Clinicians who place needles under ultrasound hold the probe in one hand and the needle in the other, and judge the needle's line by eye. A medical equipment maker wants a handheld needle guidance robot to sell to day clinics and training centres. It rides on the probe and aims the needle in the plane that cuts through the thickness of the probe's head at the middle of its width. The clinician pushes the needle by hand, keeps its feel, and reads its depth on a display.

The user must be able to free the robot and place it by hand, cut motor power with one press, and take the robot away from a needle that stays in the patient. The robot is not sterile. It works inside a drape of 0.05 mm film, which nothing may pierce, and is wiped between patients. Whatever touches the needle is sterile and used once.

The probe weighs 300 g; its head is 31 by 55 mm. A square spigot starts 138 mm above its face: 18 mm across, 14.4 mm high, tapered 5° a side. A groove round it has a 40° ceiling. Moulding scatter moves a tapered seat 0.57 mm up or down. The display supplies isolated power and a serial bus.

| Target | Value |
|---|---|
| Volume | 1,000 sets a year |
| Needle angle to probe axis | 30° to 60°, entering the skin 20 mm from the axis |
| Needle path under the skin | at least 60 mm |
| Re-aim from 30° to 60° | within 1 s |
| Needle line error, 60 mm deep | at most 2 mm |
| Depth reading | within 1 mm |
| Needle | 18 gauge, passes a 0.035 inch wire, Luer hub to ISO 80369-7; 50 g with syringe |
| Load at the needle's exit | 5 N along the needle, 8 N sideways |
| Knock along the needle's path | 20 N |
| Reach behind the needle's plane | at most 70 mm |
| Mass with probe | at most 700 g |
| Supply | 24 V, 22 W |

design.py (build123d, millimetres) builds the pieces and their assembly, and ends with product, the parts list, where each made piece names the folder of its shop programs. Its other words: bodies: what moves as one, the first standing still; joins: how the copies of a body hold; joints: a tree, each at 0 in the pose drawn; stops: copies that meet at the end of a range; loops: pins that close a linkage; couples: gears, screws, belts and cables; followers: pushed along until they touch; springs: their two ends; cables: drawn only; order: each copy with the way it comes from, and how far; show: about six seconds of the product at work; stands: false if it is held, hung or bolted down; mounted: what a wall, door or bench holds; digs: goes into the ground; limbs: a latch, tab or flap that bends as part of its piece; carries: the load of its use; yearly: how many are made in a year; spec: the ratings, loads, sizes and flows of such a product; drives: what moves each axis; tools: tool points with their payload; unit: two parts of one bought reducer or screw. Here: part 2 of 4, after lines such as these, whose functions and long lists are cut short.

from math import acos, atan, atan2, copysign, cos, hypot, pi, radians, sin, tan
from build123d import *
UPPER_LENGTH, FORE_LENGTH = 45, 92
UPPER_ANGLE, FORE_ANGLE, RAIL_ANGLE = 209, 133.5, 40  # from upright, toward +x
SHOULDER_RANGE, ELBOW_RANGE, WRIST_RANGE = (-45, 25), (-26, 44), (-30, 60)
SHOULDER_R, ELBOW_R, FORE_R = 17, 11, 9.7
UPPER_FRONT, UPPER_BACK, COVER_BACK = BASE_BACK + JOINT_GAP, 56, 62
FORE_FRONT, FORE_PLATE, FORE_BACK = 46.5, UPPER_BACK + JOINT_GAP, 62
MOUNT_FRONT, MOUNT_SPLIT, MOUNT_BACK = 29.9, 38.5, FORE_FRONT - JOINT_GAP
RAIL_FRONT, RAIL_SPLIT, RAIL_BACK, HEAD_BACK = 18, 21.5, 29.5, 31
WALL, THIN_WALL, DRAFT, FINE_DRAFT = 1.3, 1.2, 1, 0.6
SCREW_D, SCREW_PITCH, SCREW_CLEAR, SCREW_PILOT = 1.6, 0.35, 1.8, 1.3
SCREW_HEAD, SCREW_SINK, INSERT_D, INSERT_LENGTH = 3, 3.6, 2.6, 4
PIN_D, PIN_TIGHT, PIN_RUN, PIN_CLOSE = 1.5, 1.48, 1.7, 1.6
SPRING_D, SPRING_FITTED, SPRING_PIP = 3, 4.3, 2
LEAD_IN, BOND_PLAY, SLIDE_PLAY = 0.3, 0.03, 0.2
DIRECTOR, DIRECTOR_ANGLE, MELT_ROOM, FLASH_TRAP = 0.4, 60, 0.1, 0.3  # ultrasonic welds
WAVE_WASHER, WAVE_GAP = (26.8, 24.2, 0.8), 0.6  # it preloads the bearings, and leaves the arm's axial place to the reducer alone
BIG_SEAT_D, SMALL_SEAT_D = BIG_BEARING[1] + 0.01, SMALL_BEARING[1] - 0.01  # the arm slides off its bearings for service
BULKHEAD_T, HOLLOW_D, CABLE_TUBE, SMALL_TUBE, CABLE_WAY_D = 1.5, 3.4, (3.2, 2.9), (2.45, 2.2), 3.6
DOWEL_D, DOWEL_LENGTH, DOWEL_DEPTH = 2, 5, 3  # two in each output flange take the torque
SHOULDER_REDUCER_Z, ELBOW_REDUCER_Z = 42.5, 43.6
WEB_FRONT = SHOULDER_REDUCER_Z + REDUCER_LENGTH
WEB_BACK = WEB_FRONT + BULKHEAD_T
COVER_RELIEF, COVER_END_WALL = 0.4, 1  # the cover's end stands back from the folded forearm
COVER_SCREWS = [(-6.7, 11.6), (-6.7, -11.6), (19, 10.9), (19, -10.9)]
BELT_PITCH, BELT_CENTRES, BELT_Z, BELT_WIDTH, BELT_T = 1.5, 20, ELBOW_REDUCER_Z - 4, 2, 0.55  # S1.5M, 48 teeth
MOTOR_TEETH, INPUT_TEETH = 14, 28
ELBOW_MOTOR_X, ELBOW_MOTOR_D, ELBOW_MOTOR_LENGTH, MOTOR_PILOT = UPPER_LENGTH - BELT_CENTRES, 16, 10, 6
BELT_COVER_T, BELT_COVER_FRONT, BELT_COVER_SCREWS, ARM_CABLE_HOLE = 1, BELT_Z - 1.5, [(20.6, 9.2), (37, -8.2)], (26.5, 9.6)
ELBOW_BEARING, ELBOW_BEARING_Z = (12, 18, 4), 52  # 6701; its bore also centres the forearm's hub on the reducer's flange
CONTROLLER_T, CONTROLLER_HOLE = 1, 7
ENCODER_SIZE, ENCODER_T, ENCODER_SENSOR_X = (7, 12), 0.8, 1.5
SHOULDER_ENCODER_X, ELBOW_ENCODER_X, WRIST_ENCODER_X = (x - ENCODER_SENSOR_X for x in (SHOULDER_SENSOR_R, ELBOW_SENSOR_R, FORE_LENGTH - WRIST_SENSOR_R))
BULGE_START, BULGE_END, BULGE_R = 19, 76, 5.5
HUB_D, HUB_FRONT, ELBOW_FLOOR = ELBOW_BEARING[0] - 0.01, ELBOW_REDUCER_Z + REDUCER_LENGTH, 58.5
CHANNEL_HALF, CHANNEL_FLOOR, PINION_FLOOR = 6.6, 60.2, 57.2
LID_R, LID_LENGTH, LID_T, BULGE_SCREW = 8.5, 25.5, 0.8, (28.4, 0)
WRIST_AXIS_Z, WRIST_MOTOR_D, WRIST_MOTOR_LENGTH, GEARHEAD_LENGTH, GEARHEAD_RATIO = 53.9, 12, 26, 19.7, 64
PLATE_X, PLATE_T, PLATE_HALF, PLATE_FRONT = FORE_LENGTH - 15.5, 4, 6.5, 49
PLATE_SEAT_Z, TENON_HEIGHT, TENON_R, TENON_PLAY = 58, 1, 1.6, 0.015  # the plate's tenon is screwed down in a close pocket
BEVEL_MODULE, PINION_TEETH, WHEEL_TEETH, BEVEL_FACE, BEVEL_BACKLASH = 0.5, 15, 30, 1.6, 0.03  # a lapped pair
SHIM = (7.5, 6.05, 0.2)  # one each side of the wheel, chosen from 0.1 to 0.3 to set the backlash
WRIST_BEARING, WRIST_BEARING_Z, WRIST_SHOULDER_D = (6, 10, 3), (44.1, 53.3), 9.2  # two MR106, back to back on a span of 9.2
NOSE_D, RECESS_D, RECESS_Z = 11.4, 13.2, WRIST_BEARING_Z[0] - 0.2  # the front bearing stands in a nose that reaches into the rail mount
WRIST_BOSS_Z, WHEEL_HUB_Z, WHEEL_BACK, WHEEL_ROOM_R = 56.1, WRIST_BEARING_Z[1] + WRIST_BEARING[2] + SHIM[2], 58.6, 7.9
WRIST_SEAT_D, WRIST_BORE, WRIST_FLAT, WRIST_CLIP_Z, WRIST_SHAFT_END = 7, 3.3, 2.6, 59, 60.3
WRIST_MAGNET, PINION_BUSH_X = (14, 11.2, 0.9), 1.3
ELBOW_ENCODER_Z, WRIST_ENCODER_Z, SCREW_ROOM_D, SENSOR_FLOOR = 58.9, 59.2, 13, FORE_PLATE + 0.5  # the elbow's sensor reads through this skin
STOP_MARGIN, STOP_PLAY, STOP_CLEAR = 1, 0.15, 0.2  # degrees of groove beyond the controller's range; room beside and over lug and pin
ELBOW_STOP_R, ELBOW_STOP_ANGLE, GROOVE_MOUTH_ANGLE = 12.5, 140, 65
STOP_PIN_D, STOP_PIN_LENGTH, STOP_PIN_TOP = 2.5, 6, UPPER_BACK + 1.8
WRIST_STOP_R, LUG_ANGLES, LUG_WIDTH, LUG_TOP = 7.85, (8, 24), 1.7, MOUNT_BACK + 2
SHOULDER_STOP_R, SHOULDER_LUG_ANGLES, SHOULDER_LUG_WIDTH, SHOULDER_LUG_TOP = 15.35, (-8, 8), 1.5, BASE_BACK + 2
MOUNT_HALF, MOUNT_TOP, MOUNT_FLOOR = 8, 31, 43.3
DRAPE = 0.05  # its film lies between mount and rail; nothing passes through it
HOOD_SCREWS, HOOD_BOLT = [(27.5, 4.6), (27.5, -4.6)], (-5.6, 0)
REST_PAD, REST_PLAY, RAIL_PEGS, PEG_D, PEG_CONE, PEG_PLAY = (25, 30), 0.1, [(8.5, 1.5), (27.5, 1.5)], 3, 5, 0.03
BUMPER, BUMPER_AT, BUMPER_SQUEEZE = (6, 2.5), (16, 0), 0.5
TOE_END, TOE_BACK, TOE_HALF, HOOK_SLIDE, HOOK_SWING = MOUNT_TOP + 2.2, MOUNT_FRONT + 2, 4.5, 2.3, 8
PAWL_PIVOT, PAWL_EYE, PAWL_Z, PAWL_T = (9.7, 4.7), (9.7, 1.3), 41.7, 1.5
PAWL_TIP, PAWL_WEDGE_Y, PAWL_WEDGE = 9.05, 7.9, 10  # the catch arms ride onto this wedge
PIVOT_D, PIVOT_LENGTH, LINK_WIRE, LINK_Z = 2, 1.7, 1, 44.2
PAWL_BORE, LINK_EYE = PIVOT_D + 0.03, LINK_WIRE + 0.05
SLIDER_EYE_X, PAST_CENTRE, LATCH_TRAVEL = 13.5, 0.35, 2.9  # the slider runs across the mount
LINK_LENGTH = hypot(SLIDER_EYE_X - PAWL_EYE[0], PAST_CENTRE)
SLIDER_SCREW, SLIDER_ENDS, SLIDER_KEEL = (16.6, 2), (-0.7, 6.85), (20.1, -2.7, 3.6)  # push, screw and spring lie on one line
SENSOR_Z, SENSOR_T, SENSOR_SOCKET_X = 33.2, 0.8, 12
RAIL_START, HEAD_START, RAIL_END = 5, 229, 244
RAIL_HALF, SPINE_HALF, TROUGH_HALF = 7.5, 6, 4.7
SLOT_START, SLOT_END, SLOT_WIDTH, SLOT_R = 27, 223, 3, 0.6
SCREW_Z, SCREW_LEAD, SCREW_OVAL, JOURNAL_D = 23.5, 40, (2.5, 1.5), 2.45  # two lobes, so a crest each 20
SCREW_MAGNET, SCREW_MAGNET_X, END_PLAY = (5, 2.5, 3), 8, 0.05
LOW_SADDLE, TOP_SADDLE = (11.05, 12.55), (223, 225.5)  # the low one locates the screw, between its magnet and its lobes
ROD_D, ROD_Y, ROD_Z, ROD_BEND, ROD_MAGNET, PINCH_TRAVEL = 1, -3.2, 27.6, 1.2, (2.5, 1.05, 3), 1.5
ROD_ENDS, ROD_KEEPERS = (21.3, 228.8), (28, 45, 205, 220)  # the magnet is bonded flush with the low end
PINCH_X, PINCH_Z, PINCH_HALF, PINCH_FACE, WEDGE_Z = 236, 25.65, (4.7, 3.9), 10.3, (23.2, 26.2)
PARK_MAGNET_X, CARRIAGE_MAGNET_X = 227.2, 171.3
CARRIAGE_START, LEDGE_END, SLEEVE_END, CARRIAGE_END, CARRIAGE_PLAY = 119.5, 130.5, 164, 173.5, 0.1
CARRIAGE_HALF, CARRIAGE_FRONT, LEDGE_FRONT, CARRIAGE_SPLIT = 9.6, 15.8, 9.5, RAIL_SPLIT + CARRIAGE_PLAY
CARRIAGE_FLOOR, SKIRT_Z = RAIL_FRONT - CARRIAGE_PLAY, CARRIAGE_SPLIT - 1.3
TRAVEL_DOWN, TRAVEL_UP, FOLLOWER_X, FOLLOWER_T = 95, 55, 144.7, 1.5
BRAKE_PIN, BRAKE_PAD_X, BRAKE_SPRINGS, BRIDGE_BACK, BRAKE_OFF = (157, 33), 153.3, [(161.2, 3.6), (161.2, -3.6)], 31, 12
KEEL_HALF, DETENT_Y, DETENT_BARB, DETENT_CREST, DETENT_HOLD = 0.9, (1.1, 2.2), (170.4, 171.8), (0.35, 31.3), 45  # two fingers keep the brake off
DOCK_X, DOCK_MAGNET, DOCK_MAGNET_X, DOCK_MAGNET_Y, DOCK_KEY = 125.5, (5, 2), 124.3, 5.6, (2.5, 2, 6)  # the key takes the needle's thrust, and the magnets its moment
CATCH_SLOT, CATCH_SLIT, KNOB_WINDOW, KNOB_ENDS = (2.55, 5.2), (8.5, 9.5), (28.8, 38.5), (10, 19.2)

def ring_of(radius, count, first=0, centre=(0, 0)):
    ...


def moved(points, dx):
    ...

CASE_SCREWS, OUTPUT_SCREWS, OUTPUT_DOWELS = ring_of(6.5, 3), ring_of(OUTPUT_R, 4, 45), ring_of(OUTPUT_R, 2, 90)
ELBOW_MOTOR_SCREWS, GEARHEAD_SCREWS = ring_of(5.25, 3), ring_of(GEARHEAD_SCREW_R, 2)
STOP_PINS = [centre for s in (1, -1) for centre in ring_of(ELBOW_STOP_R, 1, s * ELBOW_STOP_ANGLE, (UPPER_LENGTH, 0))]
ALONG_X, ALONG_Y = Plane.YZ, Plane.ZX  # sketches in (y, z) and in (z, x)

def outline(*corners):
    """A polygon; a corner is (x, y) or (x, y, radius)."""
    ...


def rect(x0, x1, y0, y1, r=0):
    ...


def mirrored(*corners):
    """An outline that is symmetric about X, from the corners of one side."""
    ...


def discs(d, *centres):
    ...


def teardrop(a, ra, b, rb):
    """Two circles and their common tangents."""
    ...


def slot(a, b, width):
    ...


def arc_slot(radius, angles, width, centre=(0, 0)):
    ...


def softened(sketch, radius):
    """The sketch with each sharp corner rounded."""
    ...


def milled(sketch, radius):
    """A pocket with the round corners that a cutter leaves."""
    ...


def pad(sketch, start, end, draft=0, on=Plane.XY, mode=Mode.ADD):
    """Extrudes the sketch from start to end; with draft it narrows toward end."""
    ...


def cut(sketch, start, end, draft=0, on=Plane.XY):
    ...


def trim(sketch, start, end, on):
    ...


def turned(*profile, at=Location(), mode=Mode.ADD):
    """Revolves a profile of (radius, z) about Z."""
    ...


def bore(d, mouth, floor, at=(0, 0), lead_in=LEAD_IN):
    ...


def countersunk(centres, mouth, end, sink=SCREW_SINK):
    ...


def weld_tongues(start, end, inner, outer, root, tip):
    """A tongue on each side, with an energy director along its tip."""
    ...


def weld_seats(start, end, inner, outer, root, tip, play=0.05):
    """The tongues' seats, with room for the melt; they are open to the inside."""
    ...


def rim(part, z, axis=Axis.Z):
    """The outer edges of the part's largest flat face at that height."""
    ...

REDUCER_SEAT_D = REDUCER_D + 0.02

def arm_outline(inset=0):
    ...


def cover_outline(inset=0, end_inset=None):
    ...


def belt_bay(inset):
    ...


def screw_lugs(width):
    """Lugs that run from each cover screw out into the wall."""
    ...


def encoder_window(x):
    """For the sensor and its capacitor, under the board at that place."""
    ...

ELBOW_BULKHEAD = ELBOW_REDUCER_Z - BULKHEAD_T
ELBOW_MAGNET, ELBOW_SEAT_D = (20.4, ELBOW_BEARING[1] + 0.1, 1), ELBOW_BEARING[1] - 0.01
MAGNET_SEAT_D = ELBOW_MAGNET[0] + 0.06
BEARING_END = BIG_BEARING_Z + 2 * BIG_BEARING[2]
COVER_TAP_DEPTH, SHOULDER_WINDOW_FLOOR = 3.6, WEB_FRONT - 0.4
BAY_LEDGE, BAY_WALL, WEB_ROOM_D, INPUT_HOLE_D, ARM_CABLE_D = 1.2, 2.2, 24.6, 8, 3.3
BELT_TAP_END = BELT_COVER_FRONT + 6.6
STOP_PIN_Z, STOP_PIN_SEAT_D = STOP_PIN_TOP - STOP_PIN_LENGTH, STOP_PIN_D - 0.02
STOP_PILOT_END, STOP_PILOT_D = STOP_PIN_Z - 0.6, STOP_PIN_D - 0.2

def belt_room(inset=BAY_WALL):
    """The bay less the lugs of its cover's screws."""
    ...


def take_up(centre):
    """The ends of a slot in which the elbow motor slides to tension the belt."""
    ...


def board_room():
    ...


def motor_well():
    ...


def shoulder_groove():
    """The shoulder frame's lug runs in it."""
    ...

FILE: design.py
def make_upper_arm():
    elbow = (UPPER_LENGTH, 0)
    with BuildPart() as p:
        pad(arm_outline(), UPPER_FRONT, UPPER_BACK)
        # Front: shoulder bearings and belt bay
        bore(BIG_SEAT_D, UPPER_FRONT, BEARING_END + WAVE_GAP)
        cut(discs(WEB_ROOM_D), BEARING_END, WEB_FRONT)
        cut(shoulder_groove(), UPPER_FRONT, SHOULDER_LUG_TOP + STOP_CLEAR)
        cut(belt_bay(BAY_LEDGE), UPPER_FRONT, UPPER_FRONT + BELT_COVER_T)
        cut(belt_room(), UPPER_FRONT, ELBOW_BULKHEAD)
        cut(discs(SCREW_D, *BELT_COVER_SCREWS), UPPER_FRONT, BELT_TAP_END + 2 * SCREW_PITCH)
        # Back: board room, motor well, and the seats of the elbow's bearing and reducer
        cut(board_room(), UPPER_BACK, WEB_BACK)
        cut(motor_well(), UPPER_BACK, ELBOW_REDUCER_Z)
        cut(discs(MAGNET_SEAT_D, elbow), UPPER_BACK, UPPER_BACK - ELBOW_MAGNET[2])
        bore(ELBOW_SEAT_D, UPPER_BACK - ELBOW_MAGNET[2], ELBOW_BEARING_Z, elbow)
        cut(discs(REDUCER_SEAT_D, elbow), ELBOW_BEARING_Z, ELBOW_REDUCER_Z)
        cut(discs(CABLE_WAY_D) + discs(DOWEL_D, *OUTPUT_DOWELS), WEB_FRONT, WEB_BACK)
        cut(encoder_window(SHOULDER_ENCODER_X), WEB_BACK, SHOULDER_WINDOW_FLOOR)
        cut(discs(INPUT_HOLE_D, elbow) + slot(*take_up((0, 0)), MOTOR_PILOT) + discs(ARM_CABLE_D, ARM_CABLE_HOLE), ELBOW_BULKHEAD, ELBOW_REDUCER_Z)
        countersunk(OUTPUT_SCREWS, WEB_BACK, WEB_FRONT)
        countersunk(moved(CASE_SCREWS, UPPER_LENGTH), ELBOW_BULKHEAD, ELBOW_REDUCER_Z)
        for ends in map(take_up, ELBOW_MOTOR_SCREWS):
            cut(slot(*ends, SCREW_CLEAR), ELBOW_BULKHEAD, ELBOW_REDUCER_Z)
            cut(slot(*ends, SCREW_SINK), ELBOW_BULKHEAD, ELBOW_BULKHEAD + 1, 45)
        cut(discs(SCREW_D, *COVER_SCREWS), UPPER_BACK, UPPER_BACK - COVER_TAP_DEPTH - 2 * SCREW_PITCH)
        # Seats of the elbow's stop pins
        for centre in STOP_PINS:
            bore(STOP_PIN_SEAT_D, UPPER_BACK, STOP_PIN_Z, centre)
        cut(discs(STOP_PILOT_D, *STOP_PINS), STOP_PIN_Z, STOP_PILOT_END)
    return p.part


COVER_SCREW_Z = COVER_BACK - 0.8


def make_arm_cover():
    with BuildPart() as room:
        pad(cover_outline(WALL, COVER_RELIEF + COVER_END_WALL), UPPER_BACK, COVER_BACK - WALL, 2)
        fillet(rim(room, COVER_BACK - WALL), 3 - WALL)
        for lug in screw_lugs(4.8):  # they clamp the controller
            cut(lug, COVER_BACK, UPPER_BACK + CONTROLLER_T, DRAFT)
    with BuildPart() as p:
        pad(cover_outline(0, COVER_RELIEF), UPPER_BACK, COVER_BACK, 2)
        fillet(rim(p, COVER_BACK), 3)
        add(room.part, mode=Mode.SUBTRACT)
        cut(discs(SCREW_HEAD + 0.1, *COVER_SCREWS), COVER_BACK, COVER_SCREW_Z - 0.25)
        countersunk(COVER_SCREWS, COVER_SCREW_Z - 0.25, UPPER_BACK, SCREW_HEAD + 0.1)
    return p.part


BELT_DOME_Z, BELT_DOME_WIDTH = BELT_Z - 5.9, 5.1


def belt_dome(width):
    return slot((UPPER_LENGTH - 0.5, 0.2), (ARM_CABLE_HOLE[0] + 0.8, ARM_CABLE_HOLE[1] - 1.2), width)


def make_belt_cover():
    shape, seat = belt_bay(BAY_LEDGE + 0.07), UPPER_FRONT + BELT_COVER_T
    with BuildPart() as p:
        pad(shape, UPPER_FRONT, seat)
        pad(shape, UPPER_FRONT, BELT_COVER_FRONT, 20)
        pad(belt_dome(BELT_DOME_WIDTH + 2 * THIN_WALL - 0.2), BELT_COVER_FRONT + 0.5, BELT_DOME_Z, 2)  # room for the cables from the elbow
        fillet(rim(p, BELT_DOME_Z), 1)
        cut(belt_room(BAY_WALL + 0.4), seat, BELT_COVER_FRONT + BELT_COVER_T, 2)
        cut(belt_dome(BELT_DOME_WIDTH), seat, BELT_DOME_Z + THIN_WALL, 2)
        countersunk(BELT_COVER_SCREWS, BELT_COVER_FRONT, seat)
    return p.part


def controller_outline():
    notch = slot(ARM_CABLE_HOLE, (ARM_CABLE_HOLE[0] + 3, ARM_CABLE_HOLE[1] + 6), 6)
    return softened(cover_outline(1.8) - notch, 0.6) - discs(CONTROLLER_HOLE) - discs(SCREW_CLEAR + 0.1, *COVER_SCREWS)


def make_controller_board():
    with BuildPart() as p:
        pad(controller_outline(), 0, CONTROLLER_T)
    return p.part


def make_encoder_board():
    x, y = ENCODER_SIZE[0] / 2, ENCODER_SIZE[1] / 2
    with BuildPart() as p:
        pad(rect(-x, x, -y, y, 0.6), 0, ENCODER_T)
    return p.part


def make_elbow_motor():  # stator on its foot
    with BuildPart() as p:
        turned((1.03, -1), (MOTOR_PILOT / 2 - 0.01, -1), (MOTOR_PILOT / 2 - 0.01, 0), (ELBOW_MOTOR_D / 2, 0), (ELBOW_MOTOR_D / 2, 3.2), (6.4, 3.2), (6.4, 8.9), (1.03, 8.9))
        cut(discs(SCREW_D, *ELBOW_MOTOR_SCREWS), 0, 3.2)
    return p.part


ROTOR_FLAT = 0.75


def make_elbow_rotor():  # outer rotor and shaft
    shaft_end = BELT_Z - 0.3 - ELBOW_REDUCER_Z
    with BuildPart() as p:
        turned((0, shaft_end), (1, shaft_end), (1, 8.95), (6.6, 8.95), (6.6, 3.5), (ELBOW_MOTOR_D / 2 - 0.2, 3.5), (ELBOW_MOTOR_D / 2 - 0.2, ELBOW_MOTOR_LENGTH), (0, ELBOW_MOTOR_LENGTH))
        cut(rect(ROTOR_FLAT, 2, -2, 2), shaft_end, shaft_end + BELT_WIDTH + 0.6)
    return p.part


def pulley_radius(teeth):
    return teeth * BELT_PITCH / pi / 2 - 0.17


def pulley(teeth, hole, flanged):
    r = pulley_radius(teeth)
    with BuildPart() as p:
        pad(discs(2 * r) - discs(0.8, *ring_of(r - 0.1, teeth)), -0.05, BELT_WIDTH + 0.05)
        rim_d = 2 * r + (0.8 if flanged else -1.2)
        pad(discs(rim_d), BELT_WIDTH + 0.05, BELT_WIDTH + 0.3)
        pad(discs(rim_d), -0.05, -0.3)
        cut(hole, -1, BELT_WIDTH + 1)
    return p.part


def make_belt():  # drawn without its teeth
    band = lambda more: teardrop((ELBOW_MOTOR_X, 0), pulley_radius(MOTOR_TEETH) + more, (UPPER_LENGTH, 0), pulley_radius(INPUT_TEETH) + more)
    with BuildPart() as p:
        pad(band(BELT_T) - band(0), BELT_Z, BELT_Z + BELT_WIDTH)
    return p.part


# Forearm

def lid_outline(play=0):
    r = LID_R + play
    return discs(2 * r) + outline((0, -r), (LID_LENGTH + play, -r, 2 + play), (LID_LENGTH + play, r, 2 + play), (0, r))


LID_Z, LAND_Z, FORE_ROUND = FORE_BACK - LID_T, FORE_PLATE - 0.8, 1
PINION_END = FORE_LENGTH - NOSE_D / 2 - 0.05
PLATE_SCREW_Z = PLATE_T / 2 + 0.2
PLATE_SCREWS = [(PLATE_X + PLATE_SCREW_Z, y) for y, _ in GEARHEAD_SCREWS]
WRIST_BEARING_SEAT_D, WRIST_SHOULDER_Z, NOSE_EDGE = WRIST_BEARING[1] - 0.01, WRIST_BEARING_Z[0] + WRIST_BEARING[2], 0.2
CHANNEL_STEPS = [(PINION_END, PINION_FLOOR), (PLATE_X + 0.2, CHANNEL_FLOOR)]
PIN_GROOVE_FLOOR, LUG_GROOVE_FLOOR = STOP_PIN_TOP + STOP_CLEAR, LUG_TOP + STOP_CLEAR


def forearm_outline():
    return slot((0, 0), (FORE_LENGTH, 0), 2 * FORE_R)


def cover_land():
    return rect(BULGE_START + 1.5, BULGE_END - 4.6, -8.2, 8.2, 4.5)


def motor_channel(end):
    return rect(BULGE_START + 2.5, end, -CHANNEL_HALF, CHANNEL_HALF, 2.1)


def lid_seats():
    return [lid_outline(0.06), Pos(FORE_LENGTH, 0) * Rot(0, 0, 180) * lid_outline(0.06)]


def elbow_room():
    return milled(lid_outline(-0.9), 1.6)


def wrist_encoder_seat():
    """It runs back into the motor's channel, for the ribbon."""
    return rect(PLATE_X - 4, FORE_LENGTH - 4, -CHANNEL_HALF - 0.2, CHANNEL_HALF + 0.2, 2.1)


def plate_pocket():
    return rect(PLATE_X - TENON_PLAY, PLATE_X + PLATE_T + TENON_PLAY, -PLATE_HALF - TENON_PLAY, PLATE_HALF + TENON_PLAY, TENON_R + TENON_PLAY)


def pin_grooves():
    """They are open at the flanks, and end alike for a forearm that is folded either way."""
    end = ELBOW_STOP_ANGLE + FORE_ANGLE - UPPER_ANGLE + ELBOW_RANGE[0] - STOP_MARGIN
    return [arc_slot(ELBOW_STOP_R, (s * end, s * GROOVE_MOUTH_ANGLE), STOP_PIN_D + 2 * STOP_PLAY) for s in (1, -1)]


def lug_groove():
    ends = [RAIL_ANGLE - FORE_ANGLE + lug + turn + s * STOP_MARGIN for lug, turn, s in zip(LUG_ANGLES, WRIST_RANGE, (-1, 1))]
    return arc_slot(WRIST_STOP_R, ends, LUG_WIDTH + 2 * STOP_PLAY, (FORE_LENGTH, 0))


def make_forearm():
    wrist, shape, nose = (FORE_LENGTH, 0), forearm_outline(), WRIST_BEARING_Z[0]
    with BuildPart() as p:
        pad(shape, FORE_PLATE, FORE_BACK)
        fillet(rim(p, FORE_BACK), FORE_ROUND)
        pad(shape & rect(BULGE_END, 120, -20, 20), FORE_PLATE, FORE_FRONT)
        # Front: elbow hub, wrist nose, the cover's land and the motor's channel
        turned((0, FORE_PLATE), (HUB_D / 2, FORE_PLATE), (HUB_D / 2, HUB_FRONT + LEAD_IN), (HUB_D / 2 - LEAD_IN, HUB_FRONT), (0, HUB_FRONT))
        turned((0, FORE_FRONT), (NOSE_D / 2, FORE_FRONT), (NOSE_D / 2, nose + NOSE_EDGE), (NOSE_D / 2 - NOSE_EDGE, nose), (0, nose), at=Pos(*wrist))
        pad(cover_land(), FORE_PLATE, LAND_Z)
        for end, floor in CHANNEL_STEPS:
            cut(motor_channel(end), FORE_FRONT, floor)
        cut(plate_pocket(), PINION_FLOOR, PLATE_SEAT_Z)
        bore(WRIST_BEARING_SEAT_D, nose, WRIST_SHOULDER_Z, wrist, NOSE_EDGE)
        cut(discs(WRIST_SHOULDER_D, wrist), FORE_FRONT, FORE_BACK)
        # Front: grooves of the end stops
        for groove in pin_grooves():
            cut(groove, FORE_PLATE, PIN_GROOVE_FLOOR)
        cut(lug_groove(), FORE_FRONT, LUG_GROOVE_FLOOR)
        # Back: lids, encoder seats and the bevel wheel's room
        for seat in lid_seats():
            cut(seat, FORE_BACK, LID_Z)
        cut(elbow_room(), FORE_BACK, ELBOW_ENCODER_Z)
        cut(discs(SCREW_ROOM_D), ELBOW_ENCODER_Z, ELBOW_FLOOR)
        cut(encoder_window(ELBOW_ENCODER_X), ELBOW_ENCODER_Z, SENSOR_FLOOR)
        cut(discs(2 * WHEEL_ROOM_R, wrist), FORE_BACK, WRIST_BOSS_Z)
        bore(WRIST_BEARING_SEAT_D, WRIST_BOSS_Z, WRIST_BEARING_Z[1], wrist)
        cut(wrist_encoder_seat(), FORE_BACK, WRIST_ENCODER_Z)
        cut(encoder_window(WRIST_ENCODER_X), FORE_BACK, PINION_FLOOR)
        cut(discs(CABLE_WAY_D) + discs(DOWEL_D, *OUTPUT_DOWELS), HUB_FRONT, ELBOW_FLOOR)
        countersunk(OUTPUT_SCREWS, ELBOW_FLOOR, HUB_FRONT)
        countersunk([BULGE_SCREW], FORE_BACK, CHANNEL_FLOOR)
        countersunk(PLATE_SCREWS, WRIST_ENCODER_Z, PLATE_SEAT_Z)
    return p.part


def bulge(inset, end):
    half, front = FORE_R - 0.1 - inset, FORE_FRONT + inset
    with BuildPart() as p:
        pad(rect(BULGE_START + inset, end + 12, -half, half, BULGE_R + 0.3 - inset), FORE_PLATE, front, DRAFT)
        trim(outline((FORE_PLATE + 1, BULGE_START - 1), (FORE_PLATE + 1, end), (FORE_FRONT - 1, end - 0.13), (FORE_FRONT - 1, BULGE_START - 1)), -20, 20, ALONG_Y)
        fillet(rim(p, front).filter_by(lambda e: e.center().X < end - 1), BULGE_R - inset)
    return p.part


def cover_tongue():  # closes the channel in the wrist drum
    half, end = CHANNEL_HALF - 0.08, PINION_END - 0.08
    return mirrored((BULGE_END - 0.4, half), (end, half, 2.1))


def make_motor_cover():
    wall = THIN_WALL
    with BuildPart() as p:
        add(bulge(0, BULGE_END - 0.1))
        add(bulge(wall, BULGE_END + 1), mode=Mode.SUBTRACT)
        pad(cover_tongue(), FORE_FRONT, FORE_FRONT + wall)
        pad(discs(3.8, BULGE_SCREW), FORE_FRONT + wall, CHANNEL_FLOOR, DRAFT)
        cut(discs(SCREW_PILOT, BULGE_SCREW), CHANNEL_FLOOR, CHANNEL_FLOOR - 8)
    return p.part


def make_forearm_lid():
    with BuildPart() as p:
        pad(lid_outline(), 0, LID_T)
    return p.part


PLATE_TOP = PLATE_SEAT_Z - WRIST_AXIS_Z


def plate_blank():
    return rect(-PLATE_HALF, PLATE_HALF, PLATE_FRONT - WRIST_AXIS_Z, PLATE_TOP)


def make_motor_plate():  # Z is the gearhead's axis, and Y points to the seat in the forearm
    shoulder = PLATE_TOP - TENON_HEIGHT
    with BuildPart() as p:
        pad(plate_blank() & rect(-9, 9, -9, shoulder), 0, PLATE_T)
        pad(rect(0, PLATE_T, -PLATE_HALF, PLATE_HALF, TENON_R), shoulder, PLATE_TOP, on=ALONG_Y)
        cut(discs(MOTOR_PILOT) + discs(SCREW_CLEAR, *GEARHEAD_SCREWS), 0, PLATE_T)
        cut(discs(SCREW_D, *[(PLATE_SCREW_Z, x) for x, _ in GEARHEAD_SCREWS]), PLATE_TOP, 0, on=ALONG_Y)
    return p.part


def make_wrist_motor():
    with BuildPart() as p:
        pad(discs(WRIST_MOTOR_D), -GEARHEAD_LENGTH, -GEARHEAD_LENGTH - WRIST_MOTOR_LENGTH)
        chamfer(p.edges().filter_by(GeomType.CIRCLE), LEAD_IN)
    return p.part


def make_wrist_gearhead():
    with BuildPart() as p:
        turned((0, -GEARHEAD_LENGTH), (WRIST_MOTOR_D / 2, -GEARHEAD_LENGTH), (WRIST_MOTOR_D / 2, 0), (MOTOR_PILOT / 2 - 0.01, 0), (MOTOR_PILOT / 2 - 0.01, 1.2),
               (1.53, 1.2), (1.53, -4.5), (4.5, -4.5), (4.5, -6.6), (0, -6.6))
        cut(discs(SCREW_D, *GEARHEAD_SCREWS), 0, -3)
    return p.part


PINION_SEAT, PINION_FLAT = PLATE_T + 1.8, 1.2


def d_section(d, flat):
    return discs(d) & rect(-d, flat, -d, d)


def make_gearhead_shaft():  # with the last planet carrier
    with BuildPart() as p:
        turned((0, -6.55), (4.4, -6.55), (4.4, -4.55), (1.5, -4.55), (1.5, PINION_SEAT), (0, PINION_SEAT))
        pad(d_section(3 - BOND_PLAY, PINION_FLAT - 0.01), PINION_SEAT, PINION_SEAT + 3.6)
    return p.part


def bevel_teeth(teeth, mate, first):
    """Straight bevel teeth round the -Z side of their apex; the flanks are the involutes of the back cone."""
    cone, distance = atan(teeth / mate), BEVEL_MODULE * hypot(teeth, mate) / 2
    pitch_r = BEVEL_MODULE * teeth / 2 / cos(cone)
    base_r, involute = pitch_r * cos(radians(20)), lambda a: tan(a) - a
    heights = [h * BEVEL_MODULE for h in (-1.4, -0.5, 0, 0.5, 0.95)]
    half = lambda h: (pitch_r + h) * ((pi * BEVEL_MODULE - BEVEL_BACKLASH) / 4 / pitch_r + involute(radians(20)) - involute(acos(min(1, base_r / (pitch_r + h)))))
    flank = [(h, half(h)) for h in heights] + [(h, -half(h)) for h in reversed(heights)]
    heel = [Vector(distance * sin(cone) + h * cos(cone), w, -distance * cos(cone) + h * sin(cone)) for h, w in flank]
    toe = 1 - BEVEL_FACE / distance
    tooth = Solid.make_loft([Wire.make_polygon([v * k for v in heel]) for k in (1, toe)], ruled=True)
    root = (distance * sin(cone) - 1.25 * BEVEL_MODULE * cos(cone), -distance * cos(cone) - 1.25 * BEVEL_MODULE * sin(cone))
    return [tooth.rotate(Axis.Z, first + 360 * k / teeth) for k in range(teeth)], root, (root[0] * toe, root[1] * toe)


def make_bevel_pinion():  # its apex is the origin
    teeth, heel, toe = bevel_teeth(PINION_TEETH, WHEEL_TEETH, 90)
    back = PLATE_X + PINION_SEAT - FORE_LENGTH
    with BuildPart() as p:
        turned((0, back), (2.9, back), (2.9, heel[1] - 0.2), heel, toe, (0, toe[1]))
        add(teeth)
        cut(d_section(3, PINION_FLAT), back, 0)
    return p.part


def make_bevel_wheel():  # its apex is the origin
    teeth, heel, toe = bevel_teeth(WHEEL_TEETH, PINION_TEETH, 180 / WHEEL_TEETH)
    back, clip, hub = WRIST_AXIS_Z - WHEEL_BACK, WRIST_AXIS_Z - WRIST_CLIP_Z + SHIM[2], WRIST_AXIS_Z - WHEEL_HUB_Z
    pilot = WRIST_MAGNET[1] / 2 - 0.02
    with BuildPart() as p:
        turned((0, clip), (pilot, clip), (pilot, back), (heel[0] - 0.2, back), heel, toe, (toe[0] - 0.6, hub - 0.1), (WRIST_SEAT_D / 2, hub - 0.1), (WRIST_SEAT_D / 2, hub), (0, hub))
        add(teeth)
        cut(Rot(0, 0, FORE_ANGLE - RAIL_ANGLE + 180) * d_section(WRIST_BEARING[0], WRIST_FLAT + 0.01), clip, 0)
    return p.part


HEAD_D, HEAD_T, HEAD_FLAT, WRIST_JOURNAL = 8.4, 0.6, 3.7, WRIST_BEARING[0] - 0.02
WRIST_OUTSIDE = [(HEAD_D / 2, MOUNT_SPLIT), (HEAD_D / 2, MOUNT_SPLIT + HEAD_T), (WRIST_SEAT_D / 2 + 0.01, MOUNT_SPLIT + HEAD_T), (WRIST_SEAT_D / 2 + 0.01, WRIST_BEARING_Z[0] - 0.15),
                 (WRIST_SEAT_D / 2 - 0.14, WRIST_BEARING_Z[0]), (WRIST_JOURNAL / 2, WRIST_BEARING_Z[0]), (WRIST_JOURNAL / 2, WRIST_SHAFT_END - 0.1), (WRIST_JOURNAL / 2 - 0.1, WRIST_SHAFT_END)]
CLIP_GROOVE = (5.7, 0.8)  # DIN 471


def make_wrist_shaft():
    start = WRIST_OUTSIDE[0][1]
    with BuildPart() as p:
        turned(*WRIST_OUTSIDE, (WRIST_BORE / 2, WRIST_SHAFT_END), (WRIST_BORE / 2, start))
        cut(discs(WRIST_SEAT_D) - discs(CLIP_GROOVE[0]), WRIST_CLIP_Z, WRIST_CLIP_Z + CLIP_GROOVE[1])
        cut(rect(WRIST_FLAT, 5, -5, 5), WHEEL_HUB_Z, WRIST_SHAFT_END)
        cut(rect(HEAD_FLAT, 5, -5, 5), start, start + HEAD_T)
    return p.part


# Rail mount

def mount_outline(inset=0):
    half, top = MOUNT_HALF - inset, MOUNT_TOP - inset
    return discs(2 * half) + outline((0, -half), (top, -half, 3 - inset), (top, half, 3 - inset), (0, half))


def hood_posts(width):
    return [rect(x - width / 2, x + 9, *sorted((y - copysign(width / 2, y), 3 * y)), width / 2 - 0.1) for x, y in HOOD_SCREWS]


PAWL_WAY, KNOB_WAY, KNOB_RECESS_Y, SHAFT_BOSS_D, KEEL_GROOVE = (1.7, 5.5), (11.9, 20), 4.5, 9.6, 2
PAWL_PIVOTS = [PAWL_PIVOT, (PAWL_PIVOT[0], -PAWL_PIVOT[1])]
SLIDER_EYES = [(SLIDER_EYE_X, s * PAWL_EYE[1] + PAST_CENTRE) for s in (1, -1)]
LINK_FLOOR, KEEL_FLOOR, BOLT_TAP_END = LINK_Z + LINK_WIRE / 2 + 0.1, MOUNT_FLOOR + 1.2, MOUNT_SPLIT + 4


def latch_bay():
    return milled((mount_outline(WALL) & rect(PAWL_WAY[0], 40, -9, 9)) - discs(SHAFT_BOSS_D) - hood_posts(3.4), 1.05)


def latch_ways():
    """Out through the walls, for the pawls and the knob's tail."""
    beyond = MOUNT_HALF + 1.5
    return [rect(*PAWL_WAY, 4.6, beyond, 1.05), rect(*PAWL_WAY, -beyond, -4.6, 1.05), rect(*KNOB_WAY, 4, beyond, 1.05)]


def link_room():
    return milled(outline((8.7, 2.6), (8.7, -2.4), (10.9, -2.6), (12.6, -5), (14.6, -5), (14.6, 2.6)), 1.05)


def keel_run():
    x, far, near = SLIDER_KEEL
    return (x, near + 0.2), (x, far - LATCH_TRAVEL - 0.05)


def head_seat():
    return Rot(0, 0, 180) * milled(d_section(SHAFT_BOSS_D + 0.4, HEAD_FLAT + 0.03), 1.05)


def stop_lug():
    return arc_slot(WRIST_STOP_R, LUG_ANGLES, LUG_WIDTH)


def make_rail_mount():
    with BuildPart() as p:
        pad(mount_outline(), MOUNT_SPLIT, MOUNT_BACK)
        pad(stop_lug(), MOUNT_BACK, LUG_TOP)
        # Latch bay, the seat that keys the wrist shaft, and the recess for the forearm's nose
        cut(latch_bay() + latch_ways(), MOUNT_SPLIT, MOUNT_FLOOR)
        cut(link_room(), MOUNT_FLOOR, LINK_FLOOR)
        cut(slot(*keel_run(), KEEL_GROOVE), MOUNT_FLOOR, KEEL_FLOOR)
        cut(head_seat(), MOUNT_SPLIT, MOUNT_SPLIT + HEAD_T)
        bore(RECESS_D, MOUNT_BACK, RECESS_Z)
        cut(discs(WRIST_SEAT_D) + discs(SCREW_D, *PAWL_PIVOTS, SLIDER_SCREW), MOUNT_SPLIT, MOUNT_BACK)
        cut(discs(SCREW_D, HOOD_BOLT), MOUNT_SPLIT, BOLT_TAP_END + 2 * SCREW_PITCH)
        countersunk(HOOD_SCREWS, MOUNT_BACK, MOUNT_SPLIT)
    return p.part


def toe_outline(end):
    return rect(MOUNT_TOP - 0.9, end, -TOE_HALF, TOE_HALF)


def knob_recess(more=0):
    return rect(KNOB_ENDS[0] - 0.5 - more, KNOB_WAY[1] + more, KNOB_RECESS_Y - more, 12, 0.6 + more)


BUMPER_SEAT_Z = RAIL_BACK + DRAPE + BUMPER[1] - BUMPER_SQUEEZE


def make_mount_hood():  # its face is closed; the sensors read through it and through the drape
    wall, peg_root = THIN_WALL, PEG_D + 2 * (MOUNT_FRONT - RAIL_BACK) * tan(radians(PEG_CONE))
    with BuildPart() as room:
        pad(mount_outline(wall), MOUNT_SPLIT, MOUNT_FRONT + wall, FINE_DRAFT)
        for post in [knob_recess(wall), slot(HOOD_BOLT, (-MOUNT_HALF, 0), 3.8), *hood_posts(3.6)]:
            cut(post, MOUNT_FRONT, MOUNT_SPLIT, FINE_DRAFT)
        for ledge in (rect(-1, 24, -9, -5.7), rect(-1, 7, 5.7, 9)):  # they carry the sensor board
            cut(ledge, MOUNT_FRONT, SENSOR_Z)
        cut(discs(BUMPER[0] + 3, BUMPER_AT), MOUNT_FRONT, BUMPER_SEAT_Z + 1)
    with BuildPart() as p:
        pad(mount_outline(), MOUNT_SPLIT, MOUNT_FRONT, FINE_DRAFT)
        fillet(rim(p, MOUNT_FRONT), 0.8)
        cut(knob_recess(), MOUNT_FRONT, MOUNT_SPLIT, FINE_DRAFT)
        add(room.part, mode=Mode.SUBTRACT)
        # The bumper's pocket, a pad that limits the rail's rocking, pegs and toe, and the tabs that the pawls bear on
        cut(discs(BUMPER[0] + 1, BUMPER_AT), MOUNT_FRONT, BUMPER_SEAT_Z, DRAFT)
        pad(rect(*REST_PAD, -TOE_HALF, TOE_HALF, 0.5), MOUNT_FRONT, RAIL_BACK + DRAPE + REST_PLAY)
        pad(discs(peg_root, *RAIL_PEGS), MOUNT_FRONT, RAIL_BACK - wall, PEG_CONE)
        fillet(p.edges().filter_by_position(Axis.Z, RAIL_BACK - wall - 0.01, RAIL_BACK - wall + 0.01), 0.5)
        pad(toe_outline(TOE_END), TOE_BACK, MOUNT_FRONT, FINE_DRAFT)
        fillet(p.edges().filter_by(Axis.Y).sort_by_distance((TOE_END, 0, TOE_BACK))[0], 0.4)
        pad(toe_outline(MOUNT_TOP + 0.1), TOE_BACK, MOUNT_SPLIT, FINE_DRAFT)
        for s in (1, -1):
            pad(rect(PAWL_WAY[0] + 0.2, PAWL_WAY[1] - 0.2, s * (MOUNT_HALF - wall), s * MOUNT_HALF), MOUNT_SPLIT, PAWL_Z - 0.02, FINE_DRAFT)
        cut(discs(SCREW_PILOT, *HOOD_SCREWS), MOUNT_SPLIT, MOUNT_SPLIT - 6)
        countersunk([HOOD_BOLT], MOUNT_FRONT, MOUNT_SPLIT)
    return p.part


def make_sensor_board():  # it lies face down
    step = (KNOB_ENDS[0] - 2, THIN_WALL + 0.2 - KNOB_RECESS_Y)
    with BuildPart() as p:
        pad(outline((-2.6, -6.2, 1.5), (step[0], -6.2, 1), (*step, 1.8), (25.4, step[1], 1), (25.4, 6.2, 1), (-2.6, 6.2, 1.5)), 0, SENSOR_T)
    return p.part

def pawl_blank():
    (x, y), eye, back, face = PAWL_PIVOT, PAWL_EYE, CATCH_SLOT[0] + 0.15, CATCH_SLOT[1] - 0.15
    claw = outline((x, y - 1), (x, y + 1.75), (face, y + 1.75), (face, PAWL_TIP), (back + 0.55, PAWL_TIP), (back, PAWL_TIP - 1), (back, y + 2.3), (back + 1.9, y + 0.2), (x - 1.6, y - 1))
    return softened(teardrop(PAWL_PIVOT, 1.9, eye, 1.15) + claw, 0.3)


PAWL_EDGE = PAWL_T / 2 - (PAWL_TIP - PAWL_WEDGE_Y) * tan(radians(PAWL_WEDGE))


def make_pawl():  # ground on both faces, so one pawl serves either side
    with BuildPart() as p:
        pad(pawl_blank() - discs(PAWL_BORE, PAWL_PIVOT) - discs(LINK_EYE, PAWL_EYE), -PAWL_T / 2, PAWL_T / 2)
        for s in (1, -1):
            cut(outline((PAWL_WEDGE_Y, s * PAWL_T / 2), (PAWL_TIP, s * PAWL_EDGE), (PAWL_TIP, s * PAWL_T / 2)), *PAWL_WAY, on=ALONG_X)
    return p.part


def bent_wire(d, radius, *corners):
    with BuildPart() as p:
        with BuildLine() as path:
            FilletPolyline(*corners, radius=radius)
        with BuildSketch(Plane(corners[0], z_dir=Vector(corners[1]) - Vector(corners[0]))):
            Circle(d / 2)
        sweep(path=path.wire())
    return p.part


LINK_LEG, LINK_BEND = LINK_Z - PAWL_Z + 0.2, 1


def make_latch_link():
    return bent_wire(LINK_WIRE, LINK_BEND, (0, 0, -LINK_LEG), (0, 0, 0), (LINK_LENGTH, 0, 0), (LINK_LENGTH, 0, -LINK_LEG))


def make_latch_slider():
    back, (x, y), (seat, end), (keel, far, near), eyes = PAWL_Z + PAWL_T, SLIDER_SCREW, SLIDER_ENDS, SLIDER_KEEL, SLIDER_EYE_X - 1.2
    with BuildPart() as p:
        pad(outline((eyes, -2.1, 0.8), (x - 1.8, -2.1, 0.5), (x - 1.8, seat), (x + 1.9, seat), (x + 1.9, far - 1, 0.5), (keel + 1, far - 1, 0.9), (keel + 1, near + 1, 0.9), (x + 2.5, near + 1),
                    (x + 2.5, end, 0.6), (x - 2.5, end, 0.6), (x - 2.5, 2.9), (eyes, 2.9, 0.8)), PAWL_Z, back)
        cut(outline((end - 0.4, PAWL_Z), (end, PAWL_Z + 0.4), (end, PAWL_Z)), x - 3, x + 3, on=ALONG_X)
        pad(slot((keel, far), (keel, near), KEEL_GROOVE - 0.14), back, KEEL_FLOOR - 0.2)
        pad(rect(x - 1.8, x + 1.8, seat, seat + 0.85), PAWL_Z, PAWL_Z - 1.6)
        pad(discs(SPRING_PIP, (PAWL_Z, x)), seat, seat - 1.5, on=ALONG_Y)
        cut(slot((x, y + 0.15), (x, y + LATCH_TRAVEL - 0.15), PIVOT_D + 0.3), PAWL_Z, back)
        cut(discs(LINK_EYE, *SLIDER_EYES), PAWL_Z, back)
    return p.part


# Rail

def rod_window():
    """The push rod's magnet runs in it, under the face of the rail."""
    half = ROD_MAGNET[0] / 2 + 0.15
    return rect(ROD_ENDS[0] - PINCH_TRAVEL - 0.3, ROD_ENDS[0] + ROD_MAGNET[2] + 0.3, ROD_Y - half, ROD_Y + half, 0.3)


def journal_seats():
    seat = discs(JOURNAL_D + 0.2, (0, SCREW_Z))
    cut(seat, LOW_SADDLE[0] - 1, LOW_SADDLE[1] + 1, on=ALONG_X)
    cut(seat, TOP_SADDLE[0] - 1, TOP_SADDLE[1] - 1, on=ALONG_X)


RAIL_WELD = (RAIL_START + 3, HEAD_START - 2, TROUGH_HALF, TROUGH_HALF + 1, RAIL_SPLIT, RAIL_SPLIT - 1)  # its flash goes into the trough


def make_rail_front():
    floor, seat = RAIL_FRONT + WALL, RAIL_WELD[-1] - MELT_ROOM
    with BuildPart() as p:
        pad(outline((RAIL_START, -RAIL_HALF), (RAIL_END, -RAIL_HALF, 2.5), (RAIL_END, RAIL_HALF, 2.5), (RAIL_START, RAIL_HALF)), RAIL_SPLIT, RAIL_FRONT, DRAFT)
        fillet(rim(p, RAIL_FRONT).filter_by(lambda e: e.center().X > RAIL_START + 1), 2.1)
        cut(rect(RAIL_START + WALL, RAIL_END - 1.6, -TROUGH_HALF, TROUGH_HALF), RAIL_SPLIT, floor)
        weld_seats(*RAIL_WELD)
        for saddle in (LOW_SADDLE, TOP_SADDLE):
            pad(rect(*saddle, -TROUGH_HALF, TROUGH_HALF), floor, seat)
            pad(rect(*saddle, -TROUGH_HALF + 0.1, TROUGH_HALF - 0.1), seat, SCREW_Z, FINE_DRAFT)
        journal_seats()
        for x in ROD_KEEPERS:  # they shut the push rod in its groove, beyond the follower's travel
            pad(rect(x - 0.7, x + 0.7, -TROUGH_HALF, ROD_Y + 0.4), floor, seat)
            pad(rect(x - 0.7, x + 0.7, 0.15 - TROUGH_HALF, ROD_Y + 0.4), seat, ROD_Z - ROD_D / 2 - 0.15, FINE_DRAFT)
        pad(rect(TOP_SADDLE[1], HEAD_START + 0.8, -2.6, 2.6), floor, floor + 0.7)  # seat of the parking magnet
        cut(discs(3.05, (PARK_MAGNET_X, 0)), floor + 0.7, floor - 0.35)
        pad(rect(HEAD_START + 1.5, PINCH_X, -0.6, 0.6), floor, WEDGE_Z[0] - 0.1, FINE_DRAFT)  # guides the wedge
        cut(rect(SLOT_START, SLOT_END, -SLOT_WIDTH / 2, SLOT_WIDTH / 2, SLOT_R), RAIL_FRONT, floor)
    return p.part


def pinch_windows(reach=10):
    return rect(PINCH_X - PINCH_HALF[0] - 0.2, PINCH_X + PINCH_HALF[0] + 0.2, -reach, reach)


HOOK_HALF, HOOK_T, HOOK_FACE, HOOK_TIP, HOOK_POST, HOOK_RIB_END = 3.5, 2.2, TOE_BACK + DRAPE, MOUNT_TOP + 0.7, TOE_END + 0.4, 48
PINCH_FLANGE = (5.05, 6.05)


def hook_window():
    return rect(HOOK_TIP, HOOK_POST, -HOOK_HALF, HOOK_HALF)


def make_rail_back():
    ceiling, head_ceiling, head_half, pressed = RAIL_BACK - WALL, HEAD_BACK - WALL, RAIL_HALF - WALL, PINCH_FLANGE[0] - PINCH_TRAVEL + 0.03
    (round_seat, (peg_x, peg_y)), seat_d, hook_back = RAIL_PEGS, PEG_D + 2 * (DRAPE + PEG_PLAY), HOOK_FACE + HOOK_T
    with BuildPart() as head:
        pad(mirrored((HEAD_START, RAIL_HALF, 2), (RAIL_END, RAIL_HALF, 2.5)), RAIL_SPLIT, HEAD_BACK, FINE_DRAFT)
        fillet(rim(head, HEAD_BACK), 1.2)
    with BuildPart() as hook:
        pad(rect(HOOK_TIP, HOOK_POST + 1.8, -HOOK_HALF, HOOK_HALF), RAIL_BACK, hook_back, FINE_DRAFT)
        for y in (0.65 - HOOK_HALF, 0, HOOK_HALF - 0.65):
            pad(rect(HOOK_POST, HOOK_RIB_END + 1, y - 0.55, y + 0.55), RAIL_BACK, hook_back, FINE_DRAFT)
        trim(outline((RAIL_BACK, HOOK_TIP), (hook_back, HOOK_TIP), (hook_back, HOOK_POST + 2), (RAIL_BACK, HOOK_RIB_END)), -5, 5, ALONG_Y)
    with BuildPart() as p:
        pad(rect(RAIL_START, HEAD_START + 1, -SPINE_HALF, SPINE_HALF), RAIL_SPLIT, RAIL_BACK, FINE_DRAFT)
        fillet(rim(p, RAIL_BACK).filter_by(Axis.X), 1)
        add(head.part)
        cut(rect(RAIL_START + WALL, HEAD_START + 3, -TROUGH_HALF, TROUGH_HALF), RAIL_SPLIT, ceiling, FINE_DRAFT)
        cut(rect(HEAD_START + 1.2, RAIL_END - WALL, -head_half, head_half, 0.5), RAIL_SPLIT, head_ceiling, FINE_DRAFT)
        cut(pinch_windows(), RAIL_SPLIT, head_ceiling, FINE_DRAFT)
        # Tongues, saddles, the rod's groove, the wedge's guide and the buttons' stop
        weld_tongues(*RAIL_WELD)
        for saddle in (LOW_SADDLE, TOP_SADDLE):
            pad(rect(*saddle, -TROUGH_HALF - 0.3, TROUGH_HALF + 0.3), ceiling, SCREW_Z, FINE_DRAFT)
        pad(rect(ROD_ENDS[0] + ROD_MAGNET[2] + 0.6, TOP_SADDLE[0] + 0.5, -TROUGH_HALF - 0.3, ROD_Y + 1.6), ceiling, ROD_Z - 0.3)
        cut(rect(ROD_ENDS[0], TOP_SADDLE[1] + 1, ROD_Y - 0.65, ROD_Y + 0.65), SCREW_Z, ceiling, FINE_DRAFT)
        journal_seats()
        pad(rect(HEAD_START - 0.5, PINCH_X + 6, -0.6, 0.6), head_ceiling, WEDGE_Z[1] + 0.15, FINE_DRAFT)
        pad(rect(PINCH_X + PINCH_HALF[0], RAIL_END - 0.8, -pressed, pressed), head_ceiling, PINCH_Z, FINE_DRAFT)
        # The window for the rod's magnet, a round and a long seat for the mount's pegs, and the hook for its toe
        cut(rod_window(), ceiling, RAIL_BACK)
        cut(discs(seat_d, round_seat) + slot((peg_x - HOOK_SLIDE - 0.2, peg_y), (peg_x + 0.3, peg_y), seat_d), RAIL_BACK, ceiling, PEG_CONE)
        add(hook.part)
        cut(hook_window(), ROD_Z - 1, HOOK_FACE)
    return p.part


TWIST = (LOW_SADDLE[1] + END_PLAY, TOP_SADDLE[0] - 0.5)  # the top end floats


def twist_at(x):
    """The angle of the oval's long axis at that place on the rail."""
    return 360 * (x - FOLLOWER_X) / SCREW_LEAD


def make_depth_screw():  # its axis is Z
    quarter = SCREW_LEAD / 4
    starts = [TWIST[0] + k * quarter for k in range(int((TWIST[1] - TWIST[0]) / quarter))]
    with BuildSketch() as oval:
        Ellipse(*SCREW_OVAL)
    lobe = lambda x, length: Pos(0, 0, x) * Rot(0, 0, twist_at(x)) * Solid.extrude_linear_with_rotation(oval.face(), (0, 0, 0), (0, 0, length), 360 * length / SCREW_LEAD)
    with BuildPart() as p:
        add([lobe(x, quarter) for x in starts] + [lobe(starts[-1] + quarter, TWIST[1] - starts[-1] - quarter)])
        pad(discs(JOURNAL_D), TWIST[0], SCREW_MAGNET_X)
        pad(discs(JOURNAL_D), TWIST[1], TOP_SADDLE[1] - 1.5)
    return p.part


def make_follower():  # X across the rail, Y the depth from the screw's axis
    """A slit ring: it has a little play on the lobes and its free jaw can give, so it does not bind."""
    a, b = SCREW_OVAL[0] + 0.2, SCREW_OVAL[1] + 0.05
    with BuildPart() as p:
        pad(softened((discs(7.4) & rect(-a - 0.8, 4, -4, b + 1.4)) - rect(0, 4, -0.5, 0.5), 0.3) + rect(-1.35, 1.35, CARRIAGE_FRONT + 1 - SCREW_Z, -b), -FOLLOWER_T / 2, FOLLOWER_T / 2)
        with BuildSketch():
            Ellipse(a, b)
        extrude(amount=FOLLOWER_T, both=True, mode=Mode.SUBTRACT)
    return p.part


ROD_TIP = WEDGE_Z[0] + 0.3


def make_push_rod():
    low, high = ROD_ENDS
    return bent_wire(ROD_D, ROD_BEND, (low, ROD_Y, ROD_Z), (high, ROD_Y, ROD_Z), (high, ROD_Y, ROD_TIP))


WEDGE_MID, RAMP = sum(WEDGE_Z) / 2, PINCH_X + 1.6  # on the ramps, x + |y| = RAMP


def make_wedge():
    seat, foot = TOP_SADDLE[1] + SPRING_FITTED, TOP_SADDLE[1] + PINCH_TRAVEL
    with BuildPart() as p:
        pad(mirrored((RAMP - 0.6, 0.6), (RAMP - 3.3, 3.3), (seat + 0.3, 3.3), (seat + 0.3, 4.5), (foot, 4.5), (foot, 1.9), (seat, 1.9)), *WEDGE_Z)
        pad(discs(SPRING_PIP, (0, WEDGE_MID)), seat, seat - 1.5, on=ALONG_X)
        cut(discs(ROD_D + 0.05, (ROD_ENDS[1], ROD_Y)), *WEDGE_Z)
    return p.part


def make_pinch_button():  # X along the rail, Z outward
    x, y, face, ramp = *PINCH_HALF, PINCH_FACE, RAMP - PINCH_X
    with BuildPart() as p:
        pad(rect(-x, x, -y, y, 1.5), PINCH_FLANGE[1], face, DRAFT)
        fillet(rim(p, face), 0.8)
        pad(rect(-x - 0.9, x + 0.9, -y, y, 0.5), *PINCH_FLANGE)
        for s in (1, -1):
            cut(rect(-x + 1.2, x - 1.2, s * 1.2, s * (y - 1.2)), PINCH_FLANGE[0], face - WALL, DRAFT)
        pad(outline((PINCH_FLANGE[0], ramp - PINCH_FLANGE[0]), (2.2, ramp - 2.2), (2.2, 1), (PINCH_FLANGE[0], 1.2)), -1.2, 1.2, on=ALONG_Y)
    return p.part


# Carriage

WELD_INSIDE = RAIL_HALF + CARRIAGE_PLAY + FLASH_TRAP  # the tongues stand back from the rail, so no flash reaches it
CARRIAGE_WELD = (CARRIAGE_START + 2.5, SLEEVE_END - 2.5, WELD_INSIDE, WELD_INSIDE + 0.9, CARRIAGE_SPLIT, CARRIAGE_SPLIT - 0.8)
DOCK_MAGNETS = [(DOCK_MAGNET_X, s * DOCK_MAGNET_Y) for s in (1, -1)]


def dock_key(play=0):
    along, across, _ = DOCK_KEY
    return rect(DOCK_X - along + play, DOCK_X + along - play, play - across, across - play, 0.5)


def make_carriage_front():
    floor, key, channel, line = CARRIAGE_FLOOR, SLOT_WIDTH - 0.2, RAIL_HALF + CARRIAGE_PLAY, LEDGE_END + 4.5
    with BuildPart() as p:
        pad(rect(CARRIAGE_START, CARRIAGE_END, -CARRIAGE_HALF, CARRIAGE_HALF, 0.8), CARRIAGE_SPLIT, LEDGE_FRONT, FINE_DRAFT)
        cut(outline((LEDGE_FRONT - 1, LEDGE_END), (CARRIAGE_FRONT, LEDGE_END + 0.15, 3.5), (CARRIAGE_FRONT, CARRIAGE_END - 0.7), (CARRIAGE_FRONT + 1.7, CARRIAGE_END + 1), (LEDGE_FRONT - 1, CARRIAGE_END + 1)), -12, 12, on=ALONG_Y)
        cut(rect(SLEEVE_END, CARRIAGE_END + 1, -12, 12), CARRIAGE_SPLIT, SKIRT_Z)
        cut(rect(CARRIAGE_START - 1, CARRIAGE_END + 1, -channel, channel), CARRIAGE_SPLIT, floor, FINE_DRAFT)
        sights = rect(line, SLEEVE_END - 1.5, -0.25, 0.25) + rect(line, line + 0.5, -2, 0) + rect(CARRIAGE_END - 3, CARRIAGE_END, -0.25, 0.25)
        cut(sights, CARRIAGE_FRONT, CARRIAGE_FRONT + 0.25)
        # Tongue seats, coring, the key that runs in the slot, and the dock for the adapter
        weld_seats(*CARRIAGE_WELD)
        for s in (1, -1):
            cut(rect(CARRIAGE_START + 1.6, LEDGE_END - 1.5, s * (DOCK_KEY[1] + WALL), s * 7.4, 1), floor, LEDGE_FRONT + 3.2, DRAFT)
        pad(rect(SLOT_START + TRAVEL_DOWN, SLOT_END - TRAVEL_UP, -key / 2, key / 2, SLOT_R), floor, RAIL_FRONT + WALL - 0.1)
        cut(rect(FOLLOWER_X - FOLLOWER_T / 2 - BOND_PLAY, FOLLOWER_X + FOLLOWER_T / 2 + BOND_PLAY, -key / 2, key / 2), RAIL_FRONT + WALL, CARRIAGE_FRONT + 1)
        cut(discs(3.05, (CARRIAGE_MAGNET_X, 0)), floor, floor - 1.05)
        cut(discs(DOCK_MAGNET[0] + 0.05, *DOCK_MAGNETS), LEDGE_FRONT, LEDGE_FRONT + DOCK_MAGNET[1])
        cut(dock_key(), LEDGE_FRONT, LEDGE_FRONT + DOCK_KEY[2] + 0.3, FINE_DRAFT)
    return p.part


BRIDGE_ROOM = (SPINE_HALF + 0.2, RAIL_BACK + 0.3)


def detent_finger(side):
    """It springs from the bridge; neither ramp of its barb locks itself, so the lever goes on and off by hand."""
    (inner, outer), (crest, level), under = DETENT_Y, DETENT_CREST, BRIDGE_ROOM[1]
    rise, root, end = inner - crest, SLEEVE_END - 1.2, DETENT_BARB[1]
    with BuildPart() as p:
        pad(outline((under, root), (under, end), (level + rise, end), (BRIDGE_BACK + 2, SLEEVE_END), (BRIDGE_BACK + 2, root)), side * inner, side * outer, on=ALONG_Y)
        pad(outline((side * inner, level - rise / tan(radians(DETENT_HOLD))), (side * crest, level), (side * inner, level + rise)), *DETENT_BARB, on=ALONG_X)
    return p.part


def make_carriage_back():
    x, z = BRAKE_PIN
    with BuildPart() as p:
        pad(rect(CARRIAGE_START, SLEEVE_END, -CARRIAGE_HALF, CARRIAGE_HALF, 0.8), CARRIAGE_SPLIT, BRIDGE_BACK, FINE_DRAFT)
        cut(outline((23.3, CARRIAGE_START - 1), (23.3, 137), (26.5, 137.6, 0.6), (26.5, 150, 0.6), (BRIDGE_BACK + 1, 152), (BRIDGE_BACK + 1, CARRIAGE_START - 1)), -12, 12, on=ALONG_Y)
        cut(rect(CARRIAGE_START - 1, SLEEVE_END + 1, -BRIDGE_ROOM[0], BRIDGE_ROOM[0]), CARRIAGE_SPLIT, BRIDGE_ROOM[1], FINE_DRAFT)
        cut(rect(CARRIAGE_START, x - 2.2, -SPINE_HALF - 0.11, SPINE_HALF + 0.11) + rect(x - 3, x - 1.6, -4.6, 4.6), RAIL_BACK, BRIDGE_BACK + 1)
        weld_tongues(*CARRIAGE_WELD)
        for s in (1, -1):  # lugs of the brake lever
            with BuildPart(mode=Mode.PRIVATE) as lug:
                pad(rect(x - 2, x + 2, s * 5.2, s * 7.05), BRIDGE_BACK, z + 1.9, FINE_DRAFT)
                fillet(rim(lug, z + 1.9).filter_by(Axis.Y), 1.8)
            add(lug.part)
            add(detent_finger(s))
        cut(discs(PIN_TIGHT, (z, x)), -8, 8, on=ALONG_Y)
        pad(discs(SPRING_PIP, *BRAKE_SPRINGS), BRIDGE_BACK, BRIDGE_BACK + 1.8, FINE_DRAFT)  # they seat the springs
    return p.part


BRAKE_SHOE_Z = RAIL_BACK + 1.1


def from_brake_off(sketch):
    """A sketch in (z, x) of the lever with the brake off, turned to where the lever lies with it on."""
    return sketch.rotate(Axis((*BRAKE_PIN[::-1], 0), (0, 0, 1)), -BRAKE_OFF)


def keel_window():
    return from_brake_off(rect(30.7, 32, DETENT_BARB[0] - 0.6, DETENT_BARB[1] + 0.4))
